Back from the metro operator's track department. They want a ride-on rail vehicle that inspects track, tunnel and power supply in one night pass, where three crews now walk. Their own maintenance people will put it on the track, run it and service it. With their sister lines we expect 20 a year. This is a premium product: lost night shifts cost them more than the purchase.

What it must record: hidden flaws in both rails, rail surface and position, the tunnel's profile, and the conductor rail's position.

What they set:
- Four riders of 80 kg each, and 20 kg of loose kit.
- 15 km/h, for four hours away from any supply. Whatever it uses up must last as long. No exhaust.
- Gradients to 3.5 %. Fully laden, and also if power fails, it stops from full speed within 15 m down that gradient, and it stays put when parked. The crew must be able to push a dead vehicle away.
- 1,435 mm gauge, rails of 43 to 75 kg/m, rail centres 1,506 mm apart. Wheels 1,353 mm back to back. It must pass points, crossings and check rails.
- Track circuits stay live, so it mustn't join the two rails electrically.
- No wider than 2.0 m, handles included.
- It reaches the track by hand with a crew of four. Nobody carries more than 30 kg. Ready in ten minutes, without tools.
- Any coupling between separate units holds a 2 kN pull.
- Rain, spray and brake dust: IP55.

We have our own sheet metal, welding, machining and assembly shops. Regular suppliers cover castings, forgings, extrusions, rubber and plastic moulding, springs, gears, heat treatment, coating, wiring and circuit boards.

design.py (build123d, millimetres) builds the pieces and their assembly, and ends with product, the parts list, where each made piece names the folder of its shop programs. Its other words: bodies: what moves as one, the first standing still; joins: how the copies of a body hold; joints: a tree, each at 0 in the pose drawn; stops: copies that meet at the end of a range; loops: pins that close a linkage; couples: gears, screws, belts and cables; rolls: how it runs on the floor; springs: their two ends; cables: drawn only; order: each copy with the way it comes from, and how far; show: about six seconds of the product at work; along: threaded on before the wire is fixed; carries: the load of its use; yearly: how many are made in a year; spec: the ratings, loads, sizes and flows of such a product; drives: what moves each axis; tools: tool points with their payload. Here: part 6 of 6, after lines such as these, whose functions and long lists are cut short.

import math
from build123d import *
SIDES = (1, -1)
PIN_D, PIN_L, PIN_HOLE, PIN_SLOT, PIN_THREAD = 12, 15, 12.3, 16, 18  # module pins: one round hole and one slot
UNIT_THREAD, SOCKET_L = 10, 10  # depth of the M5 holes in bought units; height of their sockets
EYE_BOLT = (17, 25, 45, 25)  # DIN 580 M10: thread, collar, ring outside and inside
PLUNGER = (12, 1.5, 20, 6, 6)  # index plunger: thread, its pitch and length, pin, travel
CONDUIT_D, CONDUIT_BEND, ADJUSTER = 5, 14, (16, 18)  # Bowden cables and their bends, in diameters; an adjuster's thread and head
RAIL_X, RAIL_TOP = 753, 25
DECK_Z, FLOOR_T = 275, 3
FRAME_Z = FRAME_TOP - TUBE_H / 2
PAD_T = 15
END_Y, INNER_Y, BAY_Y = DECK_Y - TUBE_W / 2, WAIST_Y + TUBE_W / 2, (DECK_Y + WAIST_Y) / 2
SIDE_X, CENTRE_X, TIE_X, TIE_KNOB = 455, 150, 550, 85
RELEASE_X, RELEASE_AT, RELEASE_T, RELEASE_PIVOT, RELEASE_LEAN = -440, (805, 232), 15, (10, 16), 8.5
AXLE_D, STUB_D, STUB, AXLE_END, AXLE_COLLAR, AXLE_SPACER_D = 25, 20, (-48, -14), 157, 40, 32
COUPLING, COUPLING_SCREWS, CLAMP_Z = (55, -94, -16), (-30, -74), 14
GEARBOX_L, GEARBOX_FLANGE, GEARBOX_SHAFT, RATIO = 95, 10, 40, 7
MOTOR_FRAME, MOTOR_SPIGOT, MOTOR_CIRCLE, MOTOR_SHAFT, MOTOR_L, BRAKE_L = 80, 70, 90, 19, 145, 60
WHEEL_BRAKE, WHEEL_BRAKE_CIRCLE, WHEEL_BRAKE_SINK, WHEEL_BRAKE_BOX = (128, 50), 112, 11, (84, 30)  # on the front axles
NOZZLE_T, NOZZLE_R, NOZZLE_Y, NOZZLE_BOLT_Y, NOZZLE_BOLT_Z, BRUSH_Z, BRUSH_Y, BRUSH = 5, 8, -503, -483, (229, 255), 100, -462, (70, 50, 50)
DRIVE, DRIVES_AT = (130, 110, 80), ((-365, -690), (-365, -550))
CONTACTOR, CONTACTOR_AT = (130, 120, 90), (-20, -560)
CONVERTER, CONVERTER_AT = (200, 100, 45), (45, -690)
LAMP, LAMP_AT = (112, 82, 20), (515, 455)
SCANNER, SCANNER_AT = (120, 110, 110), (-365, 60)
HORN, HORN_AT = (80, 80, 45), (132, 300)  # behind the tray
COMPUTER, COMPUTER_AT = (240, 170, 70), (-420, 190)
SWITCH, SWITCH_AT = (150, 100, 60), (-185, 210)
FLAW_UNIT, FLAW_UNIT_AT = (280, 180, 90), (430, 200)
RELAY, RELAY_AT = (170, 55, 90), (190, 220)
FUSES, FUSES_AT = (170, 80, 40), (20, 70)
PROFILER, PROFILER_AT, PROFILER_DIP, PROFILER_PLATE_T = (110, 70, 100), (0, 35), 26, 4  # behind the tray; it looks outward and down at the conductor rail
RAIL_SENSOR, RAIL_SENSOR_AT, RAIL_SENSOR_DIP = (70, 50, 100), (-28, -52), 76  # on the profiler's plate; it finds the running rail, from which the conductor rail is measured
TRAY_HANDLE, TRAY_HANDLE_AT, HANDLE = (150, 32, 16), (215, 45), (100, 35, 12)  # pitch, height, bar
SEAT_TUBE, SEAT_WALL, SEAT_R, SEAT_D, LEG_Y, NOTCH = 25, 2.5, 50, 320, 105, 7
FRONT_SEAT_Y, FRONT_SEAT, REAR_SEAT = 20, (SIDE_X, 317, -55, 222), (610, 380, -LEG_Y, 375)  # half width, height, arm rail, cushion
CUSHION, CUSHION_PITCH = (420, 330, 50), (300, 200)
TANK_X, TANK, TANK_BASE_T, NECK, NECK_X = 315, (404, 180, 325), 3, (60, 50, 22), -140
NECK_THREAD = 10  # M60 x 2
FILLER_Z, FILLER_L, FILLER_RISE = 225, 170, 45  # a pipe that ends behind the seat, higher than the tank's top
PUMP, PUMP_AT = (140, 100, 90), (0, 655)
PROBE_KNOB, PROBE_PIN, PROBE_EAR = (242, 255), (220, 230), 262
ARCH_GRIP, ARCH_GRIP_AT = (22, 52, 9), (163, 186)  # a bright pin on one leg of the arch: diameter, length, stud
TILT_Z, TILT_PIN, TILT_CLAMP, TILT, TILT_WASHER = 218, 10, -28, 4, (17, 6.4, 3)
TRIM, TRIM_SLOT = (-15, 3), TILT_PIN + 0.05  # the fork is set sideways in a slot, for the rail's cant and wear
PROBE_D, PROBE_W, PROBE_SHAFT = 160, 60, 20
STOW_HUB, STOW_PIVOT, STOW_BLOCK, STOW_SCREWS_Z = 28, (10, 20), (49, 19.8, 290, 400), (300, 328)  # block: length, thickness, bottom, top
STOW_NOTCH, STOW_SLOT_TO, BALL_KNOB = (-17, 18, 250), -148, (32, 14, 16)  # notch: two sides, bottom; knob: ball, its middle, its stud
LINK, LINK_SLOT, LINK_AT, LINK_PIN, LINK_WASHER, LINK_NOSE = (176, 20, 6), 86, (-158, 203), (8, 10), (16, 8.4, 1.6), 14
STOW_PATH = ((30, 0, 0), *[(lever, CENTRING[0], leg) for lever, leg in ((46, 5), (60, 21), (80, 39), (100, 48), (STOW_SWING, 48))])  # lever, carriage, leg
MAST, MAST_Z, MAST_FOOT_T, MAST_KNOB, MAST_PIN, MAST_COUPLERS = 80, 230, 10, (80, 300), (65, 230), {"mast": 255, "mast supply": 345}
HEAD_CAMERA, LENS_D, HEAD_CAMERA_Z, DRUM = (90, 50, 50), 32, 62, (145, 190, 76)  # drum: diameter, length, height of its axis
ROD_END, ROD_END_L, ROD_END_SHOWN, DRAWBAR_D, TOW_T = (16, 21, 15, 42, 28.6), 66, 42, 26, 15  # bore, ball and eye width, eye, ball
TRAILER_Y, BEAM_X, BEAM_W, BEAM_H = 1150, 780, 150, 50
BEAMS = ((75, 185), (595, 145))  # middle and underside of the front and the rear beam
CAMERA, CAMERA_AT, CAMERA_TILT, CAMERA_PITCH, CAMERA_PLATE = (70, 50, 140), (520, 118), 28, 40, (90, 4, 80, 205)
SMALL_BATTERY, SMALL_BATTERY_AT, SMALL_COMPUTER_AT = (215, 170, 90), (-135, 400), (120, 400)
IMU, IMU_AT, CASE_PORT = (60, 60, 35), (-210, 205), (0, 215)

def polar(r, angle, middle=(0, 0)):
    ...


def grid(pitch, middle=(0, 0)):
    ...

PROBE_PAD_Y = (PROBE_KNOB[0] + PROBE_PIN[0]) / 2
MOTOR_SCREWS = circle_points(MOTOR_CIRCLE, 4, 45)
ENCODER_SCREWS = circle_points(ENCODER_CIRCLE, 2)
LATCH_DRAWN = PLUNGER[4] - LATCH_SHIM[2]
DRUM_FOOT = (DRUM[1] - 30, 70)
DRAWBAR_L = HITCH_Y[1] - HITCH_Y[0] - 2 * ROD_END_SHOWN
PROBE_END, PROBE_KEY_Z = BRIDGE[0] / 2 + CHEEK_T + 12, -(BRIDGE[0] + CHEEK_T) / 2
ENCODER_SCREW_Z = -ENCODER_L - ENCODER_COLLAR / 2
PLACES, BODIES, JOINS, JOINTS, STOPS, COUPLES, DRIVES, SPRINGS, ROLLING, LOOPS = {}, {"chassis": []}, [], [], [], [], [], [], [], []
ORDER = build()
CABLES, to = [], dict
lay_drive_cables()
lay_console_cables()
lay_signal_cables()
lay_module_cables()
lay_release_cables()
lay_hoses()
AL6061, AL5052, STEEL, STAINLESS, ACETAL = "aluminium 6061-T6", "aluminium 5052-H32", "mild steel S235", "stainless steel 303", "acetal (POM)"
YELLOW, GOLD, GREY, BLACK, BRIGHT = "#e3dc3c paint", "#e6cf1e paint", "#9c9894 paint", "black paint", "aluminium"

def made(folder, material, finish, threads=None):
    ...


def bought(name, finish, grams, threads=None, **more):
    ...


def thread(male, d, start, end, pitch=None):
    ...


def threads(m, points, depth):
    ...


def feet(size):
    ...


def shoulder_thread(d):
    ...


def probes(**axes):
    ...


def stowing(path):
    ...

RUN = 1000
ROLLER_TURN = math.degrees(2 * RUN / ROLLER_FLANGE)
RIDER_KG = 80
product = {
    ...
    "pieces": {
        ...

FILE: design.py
        "Crush sleeve": made("crush_sleeve", AL6061, YELLOW),
        "Corner plate": made("corner_plate", AL6061, YELLOW),
        "Probe pad": made("probe_pad", AL6061, YELLOW, threads(8, [(PROBE_PIN[0] - PROBE_PAD_Y, PROBE_PIN[1] - FRAME_Z, -PAD_T / 2)], PAD_T)),
        "Rear pad": made("rear_pad", AL6061, YELLOW, [t for s in SIDES for t in thread(False, 8, (s * MAST_PIN[0], 0, MAST_PIN[1]), (s * MAST_PIN[0], PAD_T, MAST_PIN[1]))]),
        "Release post": made("release_post", AL6061, YELLOW),
        "Cable stop": made("cable_stop", AL6061, YELLOW),
        "Release lever": made("release_lever", AL6061, BLACK),
        "Cable yoke": made("cable_yoke", "stainless steel 304", "stainless steel"),
        "Lifting block": made("lifting_block", AL6061, YELLOW),
        "Front floor": made("front_floor", AL5052, YELLOW),
        "Rear floor": made("rear_floor", AL5052, YELLOW),
        "Drive box": made("drive_box", AL5052, YELLOW),
        "Drive box lid": made("drive_box_lid", AL5052, YELLOW),
        "Left nozzle bracket": made("left_nozzle_bracket", AL5052, BRIGHT),
        "Right nozzle bracket": made("right_nozzle_bracket", AL5052, BRIGHT),
        "Locating pin": made("locating_pin", STAINLESS, "stainless steel", thread(True, 8, (0, 0, -2), (0, 0, -PIN_THREAD))),
        "Hanger": made("hanger", AL6061, YELLOW),
        "Bearing housing": made("bearing_housing", AL6061, BLACK),
        "Bearing cap": made("bearing_cap", AL6061, BLACK),
        "Motor adaptor": made("motor_adaptor", AL6061, BLACK),
        "Axle": made("axle", "alloy steel 42CrMo4", "blackened steel"),
        "Front axle": made("front_axle", "alloy steel 42CrMo4", "blackened steel"),
        "Axle spacer": made("axle_spacer", STAINLESS, "stainless steel"),
        "Wheel": made("wheel", "aluminium 7075-T6", BRIGHT),
        "Tyre": made("tyre", "TPU", "#b8a828 plastic"),
        "Wheel cap": made("wheel_cap", ACETAL, "black plastic"),
        "Hood": made("hood", AL5052, YELLOW),
        "Hood plate": made("hood_plate", AL5052, YELLOW),
        "Hood cheek": made("hood_cheek", AL5052, YELLOW),
        "Console shell": made("console_shell", AL5052, YELLOW),
        "Left console side": made("left_console_side", AL5052, YELLOW),
        "Right console side": made("right_console_side", AL5052, YELLOW),
        "Console foot": made("console_foot", AL5052, YELLOW),
        "Slotted console foot": made("slotted_console_foot", AL5052, YELLOW),
        "Console shelf": made("console_shelf", AL5052, YELLOW),
        "Console lid": made("console_lid", AL5052, YELLOW),
        "Console stiffener": made("console_stiffener", AL5052, YELLOW),
        "Rail doubler": made("rail_doubler", AL6061, YELLOW),
        "Grab rail": made("grab_rail", "aluminium 6061-T4", YELLOW),
        "Laptop clip": made("laptop_clip", AL5052, BLACK),
        "Controller board": made("controller_board", "FR4", "green plastic"),
        "Tray skin": made("tray_skin", AL5052, YELLOW),
        "Tray front": made("tray_front", AL5052, YELLOW),
        "Tray back": made("tray_back", AL5052, YELLOW),
        "Tray floor": made("tray_floor", AL5052, YELLOW),
        "Tray pan": made("tray_pan", AL5052, YELLOW),
        "Tray rib": made("tray_rib", AL5052, YELLOW),
        "Tray lug": made("tray_lug", AL5052, YELLOW),
        "Hatch": made("hatch", AL5052, YELLOW),
        "Tray gusset": made("tray_gusset", AL5052, YELLOW),
        "Profiler plate": made("profiler_plate", AL5052, YELLOW),
        "Tray pad": made("tray_pad", ACETAL, "black plastic"),
        "Strut block": made("strut_block", AL6061, BRIGHT),
        "Tray strut": made("tray_strut", AL6061, BLACK),
        "Front seat ring": made("front_seat_ring", STEEL, YELLOW),
        "Rear seat ring": made("rear_seat_ring", STEEL, YELLOW),
        "Front seat leg": made("front_seat_leg", STEEL, YELLOW),
        "Rear seat leg": made("rear_seat_leg", STEEL, YELLOW),
        "Seat rung": made("seat_rung", STEEL, YELLOW),
        "Arm rail": made("arm_rail", STEEL, YELLOW),
        "Front seat pan": made("front_seat_pan", STEEL, YELLOW),
        "Rear seat pan": made("rear_seat_pan", STEEL, YELLOW),
        "Front seat foot": made("front_seat_foot", STEEL, YELLOW),
        "Rear seat foot": made("rear_seat_foot", STEEL, YELLOW),
        "Seat side": made("seat_side", STEEL, YELLOW),
        "Seat lug": made("seat_lug", STEEL, YELLOW),
        "Tank base": made("tank_base", AL5052, GREY),
        "Tank top": made("tank_top", AL5052, GREY),
        "Tank wall": made("tank_wall", AL5052, GREY),
        "Tank rear wall": made("tank_rear_wall", AL5052, GREY),
        "Filler pipe": made("filler_pipe", AL6061, GREY),
        "Tank neck": made("tank_neck", AL6061, GREY, thread(True, NECK[0], (0, 0, NECK[2]), (0, 0, NECK[2] - NECK_THREAD), 2)),
        "Probe inner plate": made("probe_inner_plate", AL6061, YELLOW),
        "Probe arch": made("probe_arch", AL6061, YELLOW),
        "Probe arm": made("probe_arm", AL6061, YELLOW),
        "Probe roof": made("probe_roof", AL5052, YELLOW),
        "Handle pocket": made("handle_pocket", AL5052, YELLOW),
        "Centring shaft": made("centring_shaft", "hardened shaft steel", "chrome"),
        "Lift rod": made("lift_rod", "hardened shaft steel", "chrome"),
        "Roller spindle": made("roller_spindle", STAINLESS, "stainless steel"),
        "Roller spacer": made("roller_spacer", "stainless steel 304", "stainless steel"),
        "Stop ring": made("stop_ring", "rubber EPDM", "black rubber"),
        "Lid gasket": made("lid_gasket", "foam", "black rubber"),
        "Spring guide": made("spring_guide", ACETAL, "black plastic"),
        "Centring spring": made("centring_spring", "stainless spring steel 301", "stainless steel"),
        "Lift spring": made("lift_spring", "stainless spring steel 301", "stainless steel"),
        "Carriage plate": made("carriage_plate", AL6061, BRIGHT),
        "Slide block": made("slide_block", AL6061, BRIGHT),
        "Rod yoke": made("rod_yoke", AL6061, BRIGHT),
        "Stow block": made("stow_block", AL6061, BRIGHT),
        "Stow lever": made("stow_lever", AL6061, "black anodised aluminium"),
        "Stow link": made("stow_link", AL6061, BRIGHT),
        "Left guide shoe": made("left_guide_shoe", ACETAL, "black plastic"),
        "Right guide shoe": made("right_guide_shoe", ACETAL, "black plastic"),
        "Lift block": made("lift_block", AL6061, BRIGHT),
        "Lift arm": made("lift_arm", AL6061, BRIGHT),
        "Fork bridge": made("fork_bridge", AL6061, BRIGHT),
        "Fork cheek": made("fork_cheek", AL6061, BRIGHT),
        "Roller fork": made("roller_fork", AL5052, BRIGHT),
        "Guide roller": made("guide_roller", ACETAL, "black plastic"),
        "Mast foot": made("mast_foot", AL6061, YELLOW),
        "Mast post": made("mast_post", AL6061, YELLOW),
        "Mast stay": made("mast_stay", AL6061, YELLOW),
        "Head base": made("head_base", AL5052, YELLOW),
        "Head shell": made("head_shell", AL5052, YELLOW),
        "Head front": made("head_front", AL5052, YELLOW),
        "Head back": made("head_back", AL5052, YELLOW),
        "Clevis": made("clevis", "stainless steel 304", "stainless steel"),
        "Clevis boss": made("clevis_boss", "stainless steel 304", "stainless steel"),
        "Drawbar": made("drawbar", STAINLESS, "stainless steel", thread(False, 16, (0, 0, 0), (0, 0, 30)) + thread(False, 16, (0, 0, DRAWBAR_L), (0, 0, DRAWBAR_L - 30))),
        "Tow plate": made("tow_plate", AL6061, GOLD),
        "Front beam": made("front_beam", AL6061, GOLD),
        "Rear beam": made("rear_beam", AL6061, GOLD),
        "Spine": made("spine", AL6061, GOLD),
        "Beam end": made("beam_end", AL6061, GOLD),
        "Wheel pad": made("wheel_pad", AL6061, GOLD),
        "Lifting lug": made("lifting_lug", AL6061, GOLD),
        "Front pod": made("front_pod", AL5052, GOLD),
        "Left rear pod": made("left_rear_pod", AL5052, GOLD),
        "Right rear pod": made("right_rear_pod", AL5052, GOLD),
        "Camera plate": made("camera_plate", AL5052, GOLD),
        "Case base": made("case_base", AL5052, GOLD),
        "Case cover": made("case_cover", AL5052, GOLD),
        "Case end": made("case_end", AL5052, GOLD),
        "Pod cap": made("pod_cap", AL5052, BLACK),
        "Front wheel bracket": made("front_wheel_bracket", AL6061, BLACK),
        "Rear wheel bracket": made("rear_wheel_bracket", AL6061, BLACK),
        "Measuring wheel": made("measuring_wheel", ACETAL, "light grey plastic"),
        "Stub axle": made("stub_axle", "alloy steel 42CrMo4", "zinc steel"),
        "Braked stub axle": made("braked_stub_axle", "alloy steel 42CrMo4", "zinc steel"),
        "Cap screw M6x20, thread lock": {"bought": "ISO4762 M6x20"},
        "Cap screw M6x25, thread lock": {"bought": "ISO4762 M6x25"},
        "Cap screw M6x50, thread lock": {"bought": "ISO4762 M6x50"},
        "Cap screw M8x20, thread lock": {"bought": "ISO4762 M8x20"},
        "Cap screw M8x25, thread lock": {"bought": "ISO4762 M8x25"},
        "Cap screw M8x40": {"bought": "ISO4762 M8x40"},
        "Cap screw M8x50, thread lock": {"bought": "ISO4762 M8x50"},
        "Cap screw M8x80": {"bought": "ISO4762 M8x80"},
        "Cap screw M10x25, thread lock": {"bought": "ISO4762 M10x25"},
        "Button screw M4x10, thread lock": {"bought": "ISO7380 M4x10"},
        "Button screw M5x10, thread lock": {"bought": "ISO7380 M5x10"},
        "Button screw M5x12, thread lock": {"bought": "ISO7380 M5x12"},
        "Button screw M6x12, thread lock": {"bought": "ISO7380 M6x12"},
        "Shoulder screw 8x10, thread lock": bought("shoulder screw 8 x 10, M6, ISO 7379, stainless", "stainless steel", 11, shoulder_thread(LINK_PIN[0])),
        "Shoulder screw 10x16, thread lock": bought("shoulder screw 10 x 16, M8, ISO 7379, stainless", "stainless steel", 25, shoulder_thread(RELEASE_PIVOT[0])),
        "Shoulder screw 10x20, thread lock": bought("shoulder screw 10 x 20, M8, ISO 7379, stainless", "stainless steel", 27, shoulder_thread(STOW_PIVOT[0])),
        "Board screw": {"bought": "ISO7380 M3x6"},
        "Tapping screw": {"bought": "TAPPING 4.8x13"},
        "Lock nut M8": {"bought": "ISO7040 M8"},
        "Wheel nut": {"bought": "ISO10511 M20x1.5"},
        "Probe nut": {"bought": "ISO4035 M20x1.5", "finish": "blackened steel"},
        "Jam nut M16": {"bought": "ISO4035 M16"},
        "Wheel washer": {"bought": "ISO7089 M20"},
        "Clamp washer": bought("heavy washer DIN7349 6.4 x 17 x 3, steel", "zinc steel", 5),
        "Link washer": {"bought": "ISO7089 M8", "finish": "stainless steel"},
        "Shim washer": bought("shim washer DIN988 12 x 18 x 0.5, stainless", "stainless steel", 0.55),
        "Lid spacer": bought("heavy washer DIN7349 5.3 x 15 x 2, stainless", "stainless steel", 2),
        "Panel nut": {"bought": "ISO4035 M16x1.5"},
        "Clinch nut M4": {"bought": "CLINCH M4"},
        "Clinch nut M5": {"bought": "CLINCH M5"},
        "Clinch nut M6": {"bought": "CLINCH M6"},
        "Standoff M3x8": {"bought": "STANDOFF M3x8"},
        "Dowel 8x24": {"bought": "ISO2338 8x24"},
        "Tilt pin": {"bought": "ISO2338 10x90"},
        "Circlip": bought("shaft circlip DIN 471 20 x 1.2, groove 19 x 1.3", "blackened steel", 1.3, material="spring steel"),
        "Eye bolt": bought("eye bolt DIN580 M10, 230 kg, stainless A2", "stainless steel", 90, thread(True, 10, (0, 0, 0), (0, 0, -EYE_BOLT[0]))),
        "Axle bearing inner": {"bought": "BEARING 6205", "type": "6205-2RS C3"},
        "Axle bearing outer": {"bought": "BEARING 6205", "type": "6205-2RS C3"},
        "Roller bearing inner": {"bought": "BEARING 6000", "type": "6000-2RS"},
        "Roller bearing outer": {"bought": "BEARING 6000", "type": "6000-2RS"},
        "Wheel bearing inner": {"bought": "BEARING 6004", "type": "6004-2RS C3"},
        "Wheel bearing outer": {"bought": "BEARING 6004", "type": "6004-2RS C3"},
        "Rivet nut M8": bought("blind rivet nut M8, flat head, sheet 0.5-3, steel", "zinc steel", 7, thread(False, 8, (0, 0, -8.5), (0, 0, -16.5))),
        "Rivet nut M6": bought("blind rivet nut M6, flat head, sheet 0.5-3, steel", "zinc steel", 4, thread(False, 6, (0, 0, -7.5), (0, 0, -14))),
        "Hand screw": bought("star knob 40, M8x25 stud, DIN 6336", "light grey plastic", 32, thread(True, 8, (0, 0, 0), (0, 0, -25))),
        "Black hand screw M8": bought("star knob 40, M8x25 stud, DIN 6336", "black plastic", 32, thread(True, 8, (0, 0, 0), (0, 0, -25))),
        "Black hand screw M6": bought("star knob 32, M6x12 stud, DIN 6336", "black plastic", 15, thread(True, 6, (0, 0, 0), (0, 0, -12))),
        "Drive box hand screw": bought("star knob 32, M6x16 stud, DIN 6336", "black plastic", 16, thread(True, 6, (0, 0, 0), (0, 0, -16))),
        "Thumb screw": bought("knurled thumb screw M5 x 10, with collar, head 20 x 11.5", "stainless steel", 15, thread(True, 5, (0, 0, 0), (0, 0, -10))),
        "Ball knob": bought("ball knob 32 with M8 x 16 stud", "black plastic", 32, thread(True, 8, (0, 0, 0), (0, 0, -BALL_KNOB[2]))),
        "Index plunger body": bought("index plunger M12x1.5, pin 6, travel 6, no rest position", "zinc steel", 16, thread(True, PLUNGER[0], (0, 0, -1), (0, 0, -PLUNGER[2]), PLUNGER[1])),
        "Index plunger pin": bought("index plunger M12x1.5, pin 6, travel 6, no rest position", "black plastic", 16, material="steel pin, blackened, with a pa6 knob"),
        "Bowden adjuster": bought("Bowden cable adjuster M6 with lock nut, for 5 mm conduit, stainless", "stainless steel", 8, thread(True, 6, (0, 0, 0), (0, 0, -ADJUSTER[0]))),
        "Key 8x7x25": bought("parallel key DIN6885 A 8 x 7 x 25, steel C45", "bright steel", 10),
        "Key 6x6x20": bought("parallel key DIN6885 A 6 x 6 x 20, steel C45", "bright steel", 5),
        "Key 6x6x14": bought("parallel key DIN6885 A 6 x 6 x 14, stainless", "stainless steel", 4),
        "Key 2x2x8": bought("parallel key DIN6885 A 2 x 2 x 8, steel C45", "bright steel", 0.3),
        "Shaft seal": bought("rotary shaft seal 30 x 47 x 7, type AS, nbr", "black rubber", 16, material="rubber"),
        "Axle locknut": bought("self-locking bearing nut KM5, M25x1.5", "bright steel", 28, thread(False, 25, (0, 0, 0), (0, 0, 7), 1.5)),
        "Ball bush": bought("compact linear ball bush KH1630, 16 x 24 x 30, drawn cup, sealed, zinc-iron plated, 890 N", "zinc steel", 28, material="bearing steel"),
        "Panel coupler": bought("M12 panel coupler, M16x1.5 body with O-ring, IP67", "chrome", 28, thread(True, 16, (0, 0, 0), (0, 0, -14), 1.5)),
        "Vent": bought("membrane vent plug M16x1.5 with O-ring, IP67", "black plastic", 5, thread(True, 16, (0, 0, 0), (0, 0, -12), 1.5)),
        "Console socket": bought("heavy-duty connector 24B: bulkhead housing with gasket, two levers and modular inserts, IP65", "grey paint", 330),
        "Drive box socket": bought("heavy-duty connector 24B: bulkhead housing with gasket, two levers and modular inserts, IP65", "grey paint", 330),
        "Loom plug": bought("heavy-duty connector 24B: hood with M40 gland and modular inserts, IP65", "grey paint", 380),
        "Grommet 40": bought("rubber grommet for a 40 mm hole, 2 mm panel", "black rubber", 7, material="rubber", flexible=True),
        "Grommet 40, 3 mm": bought("rubber grommet for a 40 mm hole, 3 mm panel", "black rubber", 7, material="rubber", flexible=True),
        "Grommet 60, 3 mm": bought("rubber grommet for a 60 mm hole, 3 mm panel", "black rubber", 12, material="rubber", flexible=True),
        "Edge trim": bought("rubber grommet strip for a 3 mm panel, 390 long", "black rubber", 13, material="rubber", flexible=True),
        "Blind grommet 30": bought("rubber grommet, blind, for a 30 mm hole, 2 mm panel", "black rubber", 7, material="rubber", flexible=True),
        "Blind grommet 30, 3 mm": bought("rubber grommet, blind, for a 30 mm hole, 3 mm panel", "black rubber", 7, material="rubber", flexible=True),
        "Blind grommet 16, 3 mm": bought("rubber grommet, blind, for a 16 mm hole, 3 mm panel", "black rubber", 7, material="rubber", flexible=True),
        "Jaw coupling": bought("jaw coupling 55 x 78, bores 20 with keyways, 60 N m", "aluminium", 400, [t for z in COUPLING_SCREWS for t in thread(False, 6, (0, -STUB_D / 2, z), (0, -COUPLING[0] / 2, z))]),
        "Gearbox case": bought("planetary gearbox 80, 7:1, 45 N m, keyed shaft and keyed input bore", "dark grey paint", 1500, threads(6, [(*p, -GEARBOX_L) for p in MOTOR_SCREWS], 14)),
        "Gearbox output": bought("planetary gearbox 80, 7:1, 45 N m, keyed shaft and keyed input bore", "bright steel", 700),
        "Gearbox input": bought("planetary gearbox 80, 7:1, 45 N m, keyed shaft and keyed input bore", "bright steel", 300, thread(False, 6, (0, -MOTOR_SHAFT / 2, CLAMP_Z - GEARBOX_L), (0, -21.9, CLAMP_Z - GEARBOX_L))),
        "Motor stator": bought("brushless motor 80, 48 V 1100 W, 3.2 N m, 3200 rpm from 44 V up, keyed shaft, with Hall sensors, encoder and spring brake 2.5 N m with cable release, 60 A socket, IP65", "black paint", 3300),
        "Motor rotor": bought("brushless motor 80, 48 V 1100 W, 3.2 N m, 3200 rpm from 44 V up, keyed shaft, with Hall sensors, encoder and spring brake 2.5 N m with cable release, 60 A socket, IP65", "bright steel", 1400),
        "Wheel brake case": bought("spring-applied brake 16 N m, 24 V 30 W, 8 W holding, keyed bore 20, cable release, IP65", "black paint", 2700, threads(5, [(*p, -WHEEL_BRAKE[1]) for p in ENCODER_SCREWS], UNIT_THREAD)),
        "Wheel brake rotor": bought("spring-applied brake 16 N m, 24 V 30 W, 8 W holding, keyed bore 20, cable release, IP65", "bright steel", 255),
        "Module brake case": bought("spring-applied brake 1 N m, 24 V 9 W, keyed bore 8, IP65", "black paint", 395),
        "Module brake rotor": bought("spring-applied brake 1 N m, 24 V 9 W, keyed bore 8, IP65", "bright steel", 25),
        "Encoder case": bought("hollow shaft encoder, bore 20, 2500 pulses, 24 V, IP65", "black paint", 250),
        "Encoder hub": bought("hollow shaft encoder, bore 20, 2500 pulses, 24 V, IP65", "bright steel", 100, thread(False, 4, (0, -STUB_D / 2, ENCODER_SCREW_Z), (0, -19, ENCODER_SCREW_Z))),
        "Motor drive": bought("brushless servo drive 48 V, 30 A, 60 A peak, 60 A sockets, CAN, two-channel safe torque off, brake output with its own 24 V inlet, IP67", "black paint", 950, feet(DRIVE)),
        "Contactor": bought("contactor box 48 V 150 A: two contactors in series with mirror contacts, 24 V coils with suppressors, precharge, a fuse for each outlet, 100 A and 60 A sockets, IP67", "black plastic", 1400, feet(CONTACTOR)),
        "DC converter": bought("isolated converter 48 V to 24 V, 600 W, 60 A sockets, IP67", "aluminium", 1200, feet(CONVERTER)),
        "Computer": bought("fanless industrial computer 24 V 60 W, IP65", "dark grey paint", 2800, feet(COMPUTER)),
        "Vision computer": bought("fanless vision computer 24 V 60 W, four camera ports with power and trigger, RS-422 encoder input, IP65", "dark grey paint", 2800, feet(COMPUTER)),
        "Network switch": bought("gigabit switch, 9 ports with power over Ethernet (802.3bt, 120 W in all), 24 V 8 W, IP67", "dark grey paint", 700, feet(SWITCH)),
        "Ultrasonic unit": bought("ultrasonic flaw detector, 18 channels, 24 V 40 W, RS-422 encoder input, sealed case with processing, pulser and power boards", "aluminium", 3500, feet(FLAW_UNIT)),
        "Safety relay": bought("configurable two-channel safety relay 24 V, ten safe outputs of 2 A with off-delay, contactor monitoring, manual reset", "yellow plastic", 550, feet(RELAY)),
        "Third rail profiler": bought("laser profile sensor, power over Ethernet 802.3at, 12 W, range 500 to 1200 mm, fan 40 degrees, IP67", "black paint", 1400, feet(PROFILER)),
        "Rail sensor": bought("laser profile sensor, power over Ethernet 802.3at, 8 W, range 350 to 650 mm, fan 24 degrees, IP67", "black paint", 600, feet(RAIL_SENSOR)),
        "Pump": bought("metering pump 24 V 30 W, two heads, each set by its dial from 0.03 to 0.3 l/min, with strainers and 3 bar relief valves back to the inlets, IP65", "black plastic", 1300, feet(PUMP)),
        "Module battery": bought("LiFePO4 battery 24 V 25 Ah with protection, thermistor, two fused outlets and remote switch input, IP65", "blue plastic", 5600, feet(SMALL_BATTERY)),
        "Inertial unit": bought("inertial measuring unit 24 V 3 W, IP67", "red paint", 200, feet(IMU)),
        "RFID reader": bought("UHF RFID reader with antenna, 24 V 6 W, IP67", "light grey plastic", 1200),
        "Battery pack": bought("LiFePO4 battery pack 48 V 60 Ah with protection, thermistor, fuse and main switch, IP65", "black paint", 27000),
        "Lamp housing": bought("LED head lamp 24 V 15 W, IP67", "chrome", 260, feet(LAMP)),
        "Lamp lens": bought("LED head lamp 24 V 15 W, IP67", "white plastic", 30),
        "Tail lamp": bought("LED tail lamp, red, 24 V 2 W, with a socket to loop on, IP67", "red plastic", 70, material="PC"),
        "Horn": bought("electronic horn 24 V 20 W, 110 dB, IP67", "black plastic", 300, feet(HORN)),
        "Obstacle scanner": bought("solid-state obstacle lidar, power over Ethernet 802.3at, 10 W, IP67", "#14161e paint", 1100, feet(SCANNER)),
        "Tunnel scanner": bought("rotating profile laser scanner, power over Ethernet 802.3bt, 30 W, IP65", "black paint", 3500, feet(DRUM_FOOT)),
        "Tunnel camera": bought("structured light camera, power over Ethernet 802.3at, 10 W, IP67", "black paint", 400, feet(HEAD_CAMERA)),

        "Rail camera": bought("3D line laser camera 24 V 12 W, IP67", "black paint", 900, threads(5, [(s * CAMERA_PITCH / 2, 0, 0) for s in SIDES], UNIT_THREAD)),
        "Laptop": bought("sealed laptop 15 inch, 24 V 65 W, IP65 also with its lead plugged in", "#26262a plastic", 3000),
        "Stop button": bought("emergency stop mushroom button for a 22 mm hole, two NC contacts, M12 plug, IP65", "red plastic", 30, thread(True, 22, (0, 0, -13), (0, 0, 0), 1.5)),
        "Stop button contacts": bought("emergency stop mushroom button for a 22 mm hole, two NC contacts, M12 plug, IP65", "grey plastic", 32, thread(False, 22, (0, 0, -13), (0, 0, 0), 1.5)),
        "Drive lever": bought("joystick 22 mm, one axis, hold to run with two safety contacts, spring return, IP65", "black plastic", 30, thread(True, 22, (0, 0, -13), (0, 0, 0), 1.5)),
        "Drive lever contacts": bought("joystick 22 mm, one axis, hold to run with two safety contacts, spring return, IP65", "grey plastic", 32, thread(False, 22, (0, 0, -13), (0, 0, 0), 1.5)),
        "Key switch": bought("key switch for a 22 mm hole, one NO contact, IP65", "chrome", 30, thread(True, 22, (0, 0, -13), (0, 0, 0), 1.5)),
        "Key switch contacts": bought("key switch for a 22 mm hole, one NO contact, IP65", "grey plastic", 32, thread(False, 22, (0, 0, -13), (0, 0, 0), 1.5)),
        "Push button": bought("flush push button for a 22 mm hole, one NO contact, IP65", "chrome", 30, thread(True, 22, (0, 0, -13), (0, 0, 0), 1.5)),
        "Push button contacts": bought("flush push button for a 22 mm hole, one NO contact, IP65", "grey plastic", 32, thread(False, 22, (0, 0, -13), (0, 0, 0), 1.5)),
        "Bright handle": bought("bow handle 150, M6, aluminium", "chrome", 110, threads(6, [(s * TRAY_HANDLE[0] / 2, 0, 0) for s in SIDES], 12)),
        "Black handle": bought("bow handle 100, M6, aluminium", "black paint", 45, threads(6, [(s * HANDLE[0] / 2, 0, 0) for s in SIDES], 12)),
        "Lifting grip": bought("cylindrical grip 25 x 100, M12 stud", "black rubber", 120, thread(True, 12, (0, 0, 0), (0, 0, -24)), material="steel"),
        "Arch grip": bought("cylindrical grip 22 x 52, M6 stud, aluminium", "chrome", 55, thread(True, 6, (0, 0, 0), (0, 0, -ARCH_GRIP[2])), material="aluminium"),
        "Red reflector": bought("reflector 145 x 50, red, with elastic foam tape", "#a02830 plastic", 30, material="acrylic"),
        "White reflector": bought("reflector 145 x 50, white, two holes", "white plastic", 30, material="acrylic"),
        "Cushion": bought("seat pad 420 x 330, vinyl over foam on plywood, two M6 tee nuts", "dark grey plastic", 1600, threads(6, [(*p, 0) for p in grid(CUSHION_PITCH)[::3]], 14), material="plywood"),
        "Tank cap": bought("vented screw cap M60x2 with gasket, suction lance and hose coupling", "black plastic", 70, thread(False, NECK[0], (0, 0, -NECK_THREAD), (0, 0, 0), 2), material="HDPE"),
        "Filler cap": bought("screw cap M60x2 with gasket", "black plastic", 25, thread(False, NECK[0], (0, 0, -NECK_THREAD), (0, 0, 0), 2), material="HDPE"),
        "Round tube plug": bought("ribbed plug for tube 25 x 1-2.5", "black plastic", 3, material="LDPE"),
        "Box tube plug": bought("ribbed plug for tube 60 x 40 x 3", "black plastic", 12, material="LDPE"),
        "Rail brush": bought("rail brush 70 x 50 with water inlet", "#303034 plastic", 200, feet(BRUSH) + thread(False, 10, (0, 0, 0), (0, 0, 12), 1)),
        "Spray nozzle": bought("spray nozzle M10x1, orifice 0.8, 0.36 l/min at 1.5 bar, with check valve, for 8 mm hose", "chrome", 60, thread(True, 10, (0, 0, 0), (0, 0, -10), 1)),
        "Probe core": bought("ultrasonic wheel probe 160, 9 transducers, 2.5 MHz, keyed shaft", "stainless steel", 1300, [t for s in SIDES for t in thread(True, PROBE_SHAFT, (0, 0, s * PROBE_END), (0, 0, s * (PROBE_END - 13)), 1.5)]),
        "Probe tyre": bought("ultrasonic wheel probe 160, 9 transducers, 2.5 MHz, keyed shaft", "#9a9420 plastic", 1700),
        "Rod end eye": bought("spherical rod end SA16 T/K, M16 male, bore 16, PTFE lined", "zinc steel", 150, thread(True, 16, (0, ROD_END_L, 0), (0, ROD_END_L - 40, 0))),
        "Rod end ball": bought("spherical rod end SA16 T/K, M16 male, bore 16, PTFE lined", "chrome", 55),
        "Hitch pin": bought("clevis pin ISO2341 B 16 x 70, stainless", "stainless steel", 125),
        "R-clip": bought("R-clip 3.2 mm for a 16 mm pin, stainless", "stainless steel", 9, material="stainless spring steel 301", flexible=True),
        "Loom clip": bought("P-clip 32 mm, band 14 wide, rubber-lined steel", "zinc steel", 14),
        "Conduit clip": bought("P-clip 5 mm, band 12 wide, rubber-lined steel", "zinc steel", 4),
        "Fuse block": bought("fuse block 24 V 30 A, 60 A inlet socket, eight fused outlets", "black plastic", 350, feet(FUSES)),
        "Set screw M6x12, thread lock": {"bought": "ISO4026 M6x12"},
        "Set screw M4x8, thread lock": {"bought": "ISO4026 M4x8"},
    },
    "bodies": BODIES,
    "joins": JOINS,
    "joints": JOINTS,
    "stops": STOPS,
    "loops": LOOPS,
    "couples": COUPLES,
    "drives": DRIVES,
    "springs": SPRINGS,
    "rolls": {"along": [0, -1, 0], "wheels": ROLLING},
    # 48 V, 55 A, 100 A peak: two battery packs in parallel, each with main switch and 50 A fuse -> 100 A plugs and 2 x 6 mm2 each -> contactor box
    # From that box, by 60 A plugs: through both contactors, a 30 A fuse and 2 x 4 mm2 to each motor drive; past them, a 16 A fuse and 2 x 2.5 mm2 to the converter
    # 24 V, 25 A: converter -> 60 A plugs and 2 x 4 mm2 -> fuse block -> M12 power plugs: computer and laptop 6 A, console switch with what it powers 3 A,
    #   mast switch with what it powers 5 A (78 W, 2 x 1.5 mm2), ultrasonic unit 2 A, controller board 3 A, safety relay with contactor coils and all six brakes 3 A (6 A as they lift),
    #   tail lamps 0.2 A, horn by its button 0.9 A
    # 24 V, 5 A in the rear module: its own battery, switched on by the key switch on its case and charged at its coupler -> tail lamps, and vision computer -> four rail cameras and the inertial unit
    # Motors: 3 x 4 mm2 and 60 A contacts to their drives (30 A, 60 A peak); brake, Hall sensors and encoder by a lead of their own. The drives are on CAN to the controller board
    # Front encoders, drive lever, lamp button: inputs of the controller board; head lamps (0.7 A each) and pump (1.3 A): its switched outputs, each with its own fuse in a holder
    # Like plugs on the board have like pins: supply JST VH 3-way, lamps and pump VH 2-way, lever (3.3 V) PH 4-way, encoders (24 V) XH 4-way, CAN XH 3-way, odometer XH 5-way, button XH 2-way
    # Odometer: the board sends A and B pulses by RS-422 to the ultrasonic unit, and to the vision computer, which triggers the rail cameras; tunnel head, profilers and rail sensors stamp their scans with the time
    # Both stop buttons, key switch and reset button: the safety relay. It drops both contactors and watches their mirror contacts, opens the drives' safe torque off,
    #   and cuts the only supply of every brake: by a lead to each drive, one to each front brake, and one over the hitch to the rear module, whose brakes close when it is unplugged
    # Letting go of the lever: the pump stops, the motors brake into the batteries at 0.6 m/s2, and the relay drops torque and brakes at standstill, or at once if the ramp isn't kept (safe stop 1)
    # Wheel probes: nine coaxial lines each to the ultrasonic unit. RFID reader: the computer's serial port
    # Power over Ethernet, 54 V: obstacle scanner, profilers and rail sensors from the console's switch (50 W), tunnel scanner and cameras from the mast's (70 W). Mast and rear module: Ethernet to the console's switch
    # Every module unplugs: the console at two connectors under its shelf, the drive box at one, mast and rear module at panel couplers, tray, batteries, probes, pump and the rear stop button at their own sockets
    # Couplant: 45 l last 4 h at 0.09 l/min to each rail; the full 0.3 l/min needs 1 bar at the nozzle
    "cables": CABLES,
    "order": ORDER,
    "tools": [{"on": row + " seat pan-1", "at": [0, y, DECK_Z + size[1] + SEAT_TUBE / 2], "payload_kg": 2 * RIDER_KG}
              for row, y, size in (("Front", FRONT_SEAT_Y, FRONT_SEAT), ("Rear", BAY_Y, REAR_SEAT))],
    "carries": [*[{"on": [f"Cushion-{n}"], "newtons": 10 * RIDER_KG} for n in (1, 2, 3, 4)], {"on": ["Tray pan-1", "Tray pan-2"], "newtons": 200}],
    "spec": {"grams": 345000, "volts": 48, "watts": 1130, "run_hours": 4, "ip": 55, "use": "vehicle, outdoor",
             "flows": [{"of": "water", "bar": 0, "bore": 30, "out": [s * TANK_X, BAY_Y, DECK_Z + 30],  # from each filler into its tank
                        "in": [s * (TANK_X + NECK_X), *polar(FILLER_L, FILLER_RISE, (BAY_Y + TANK[1] / 2, DECK_Z + FILLER_Z))]} for s in SIDES],
             "loads": [{"on": "Tow plate-1", "newtons": 2000, "way": [0, 1, 0]},
                       {"on": "Rear floor-1", "newtons": 10 * RIDER_KG, "way": [0, 0, -1], "at": [(CENTRE_X + SIDE_X) / 2, 320, DECK_Z]},
                       {"on": "Front beam-1", "newtons": 900, "way": [0, 0, -1], "at": [RAIL_X, TRAILER_Y + BEAMS[0][0], BEAMS[0][1] + BEAM_H]}]},
    "show": [*stowing(STOW_PATH),
             {"move": probes(latch=LATCH_DRAWN), "seconds": 0.2},
             {"move": {**probes(tilt=TILT, trim=TRIM[0] / 2), "brake release": 2 * RELEASE_LEAN, "drawbar.turn": 8, "rear module.turn": -8}, "seconds": 0.5},
             {"move": {**probes(tilt=0, trim=0, latch=0), "brake release": 0, "drawbar.turn": 0, "rear module.turn": 0}, "seconds": 0.5},
             *stowing([*STOW_PATH[-2::-1], (0, 0, 0)]),
             {"light": True, "seconds": 0.3},
             {"move": {"roll": RUN, **probes(wheel=math.degrees(2 * RUN / PROBE_D), roller_1=ROLLER_TURN, roller_2=ROLLER_TURN)}, "seconds": 3}],
}
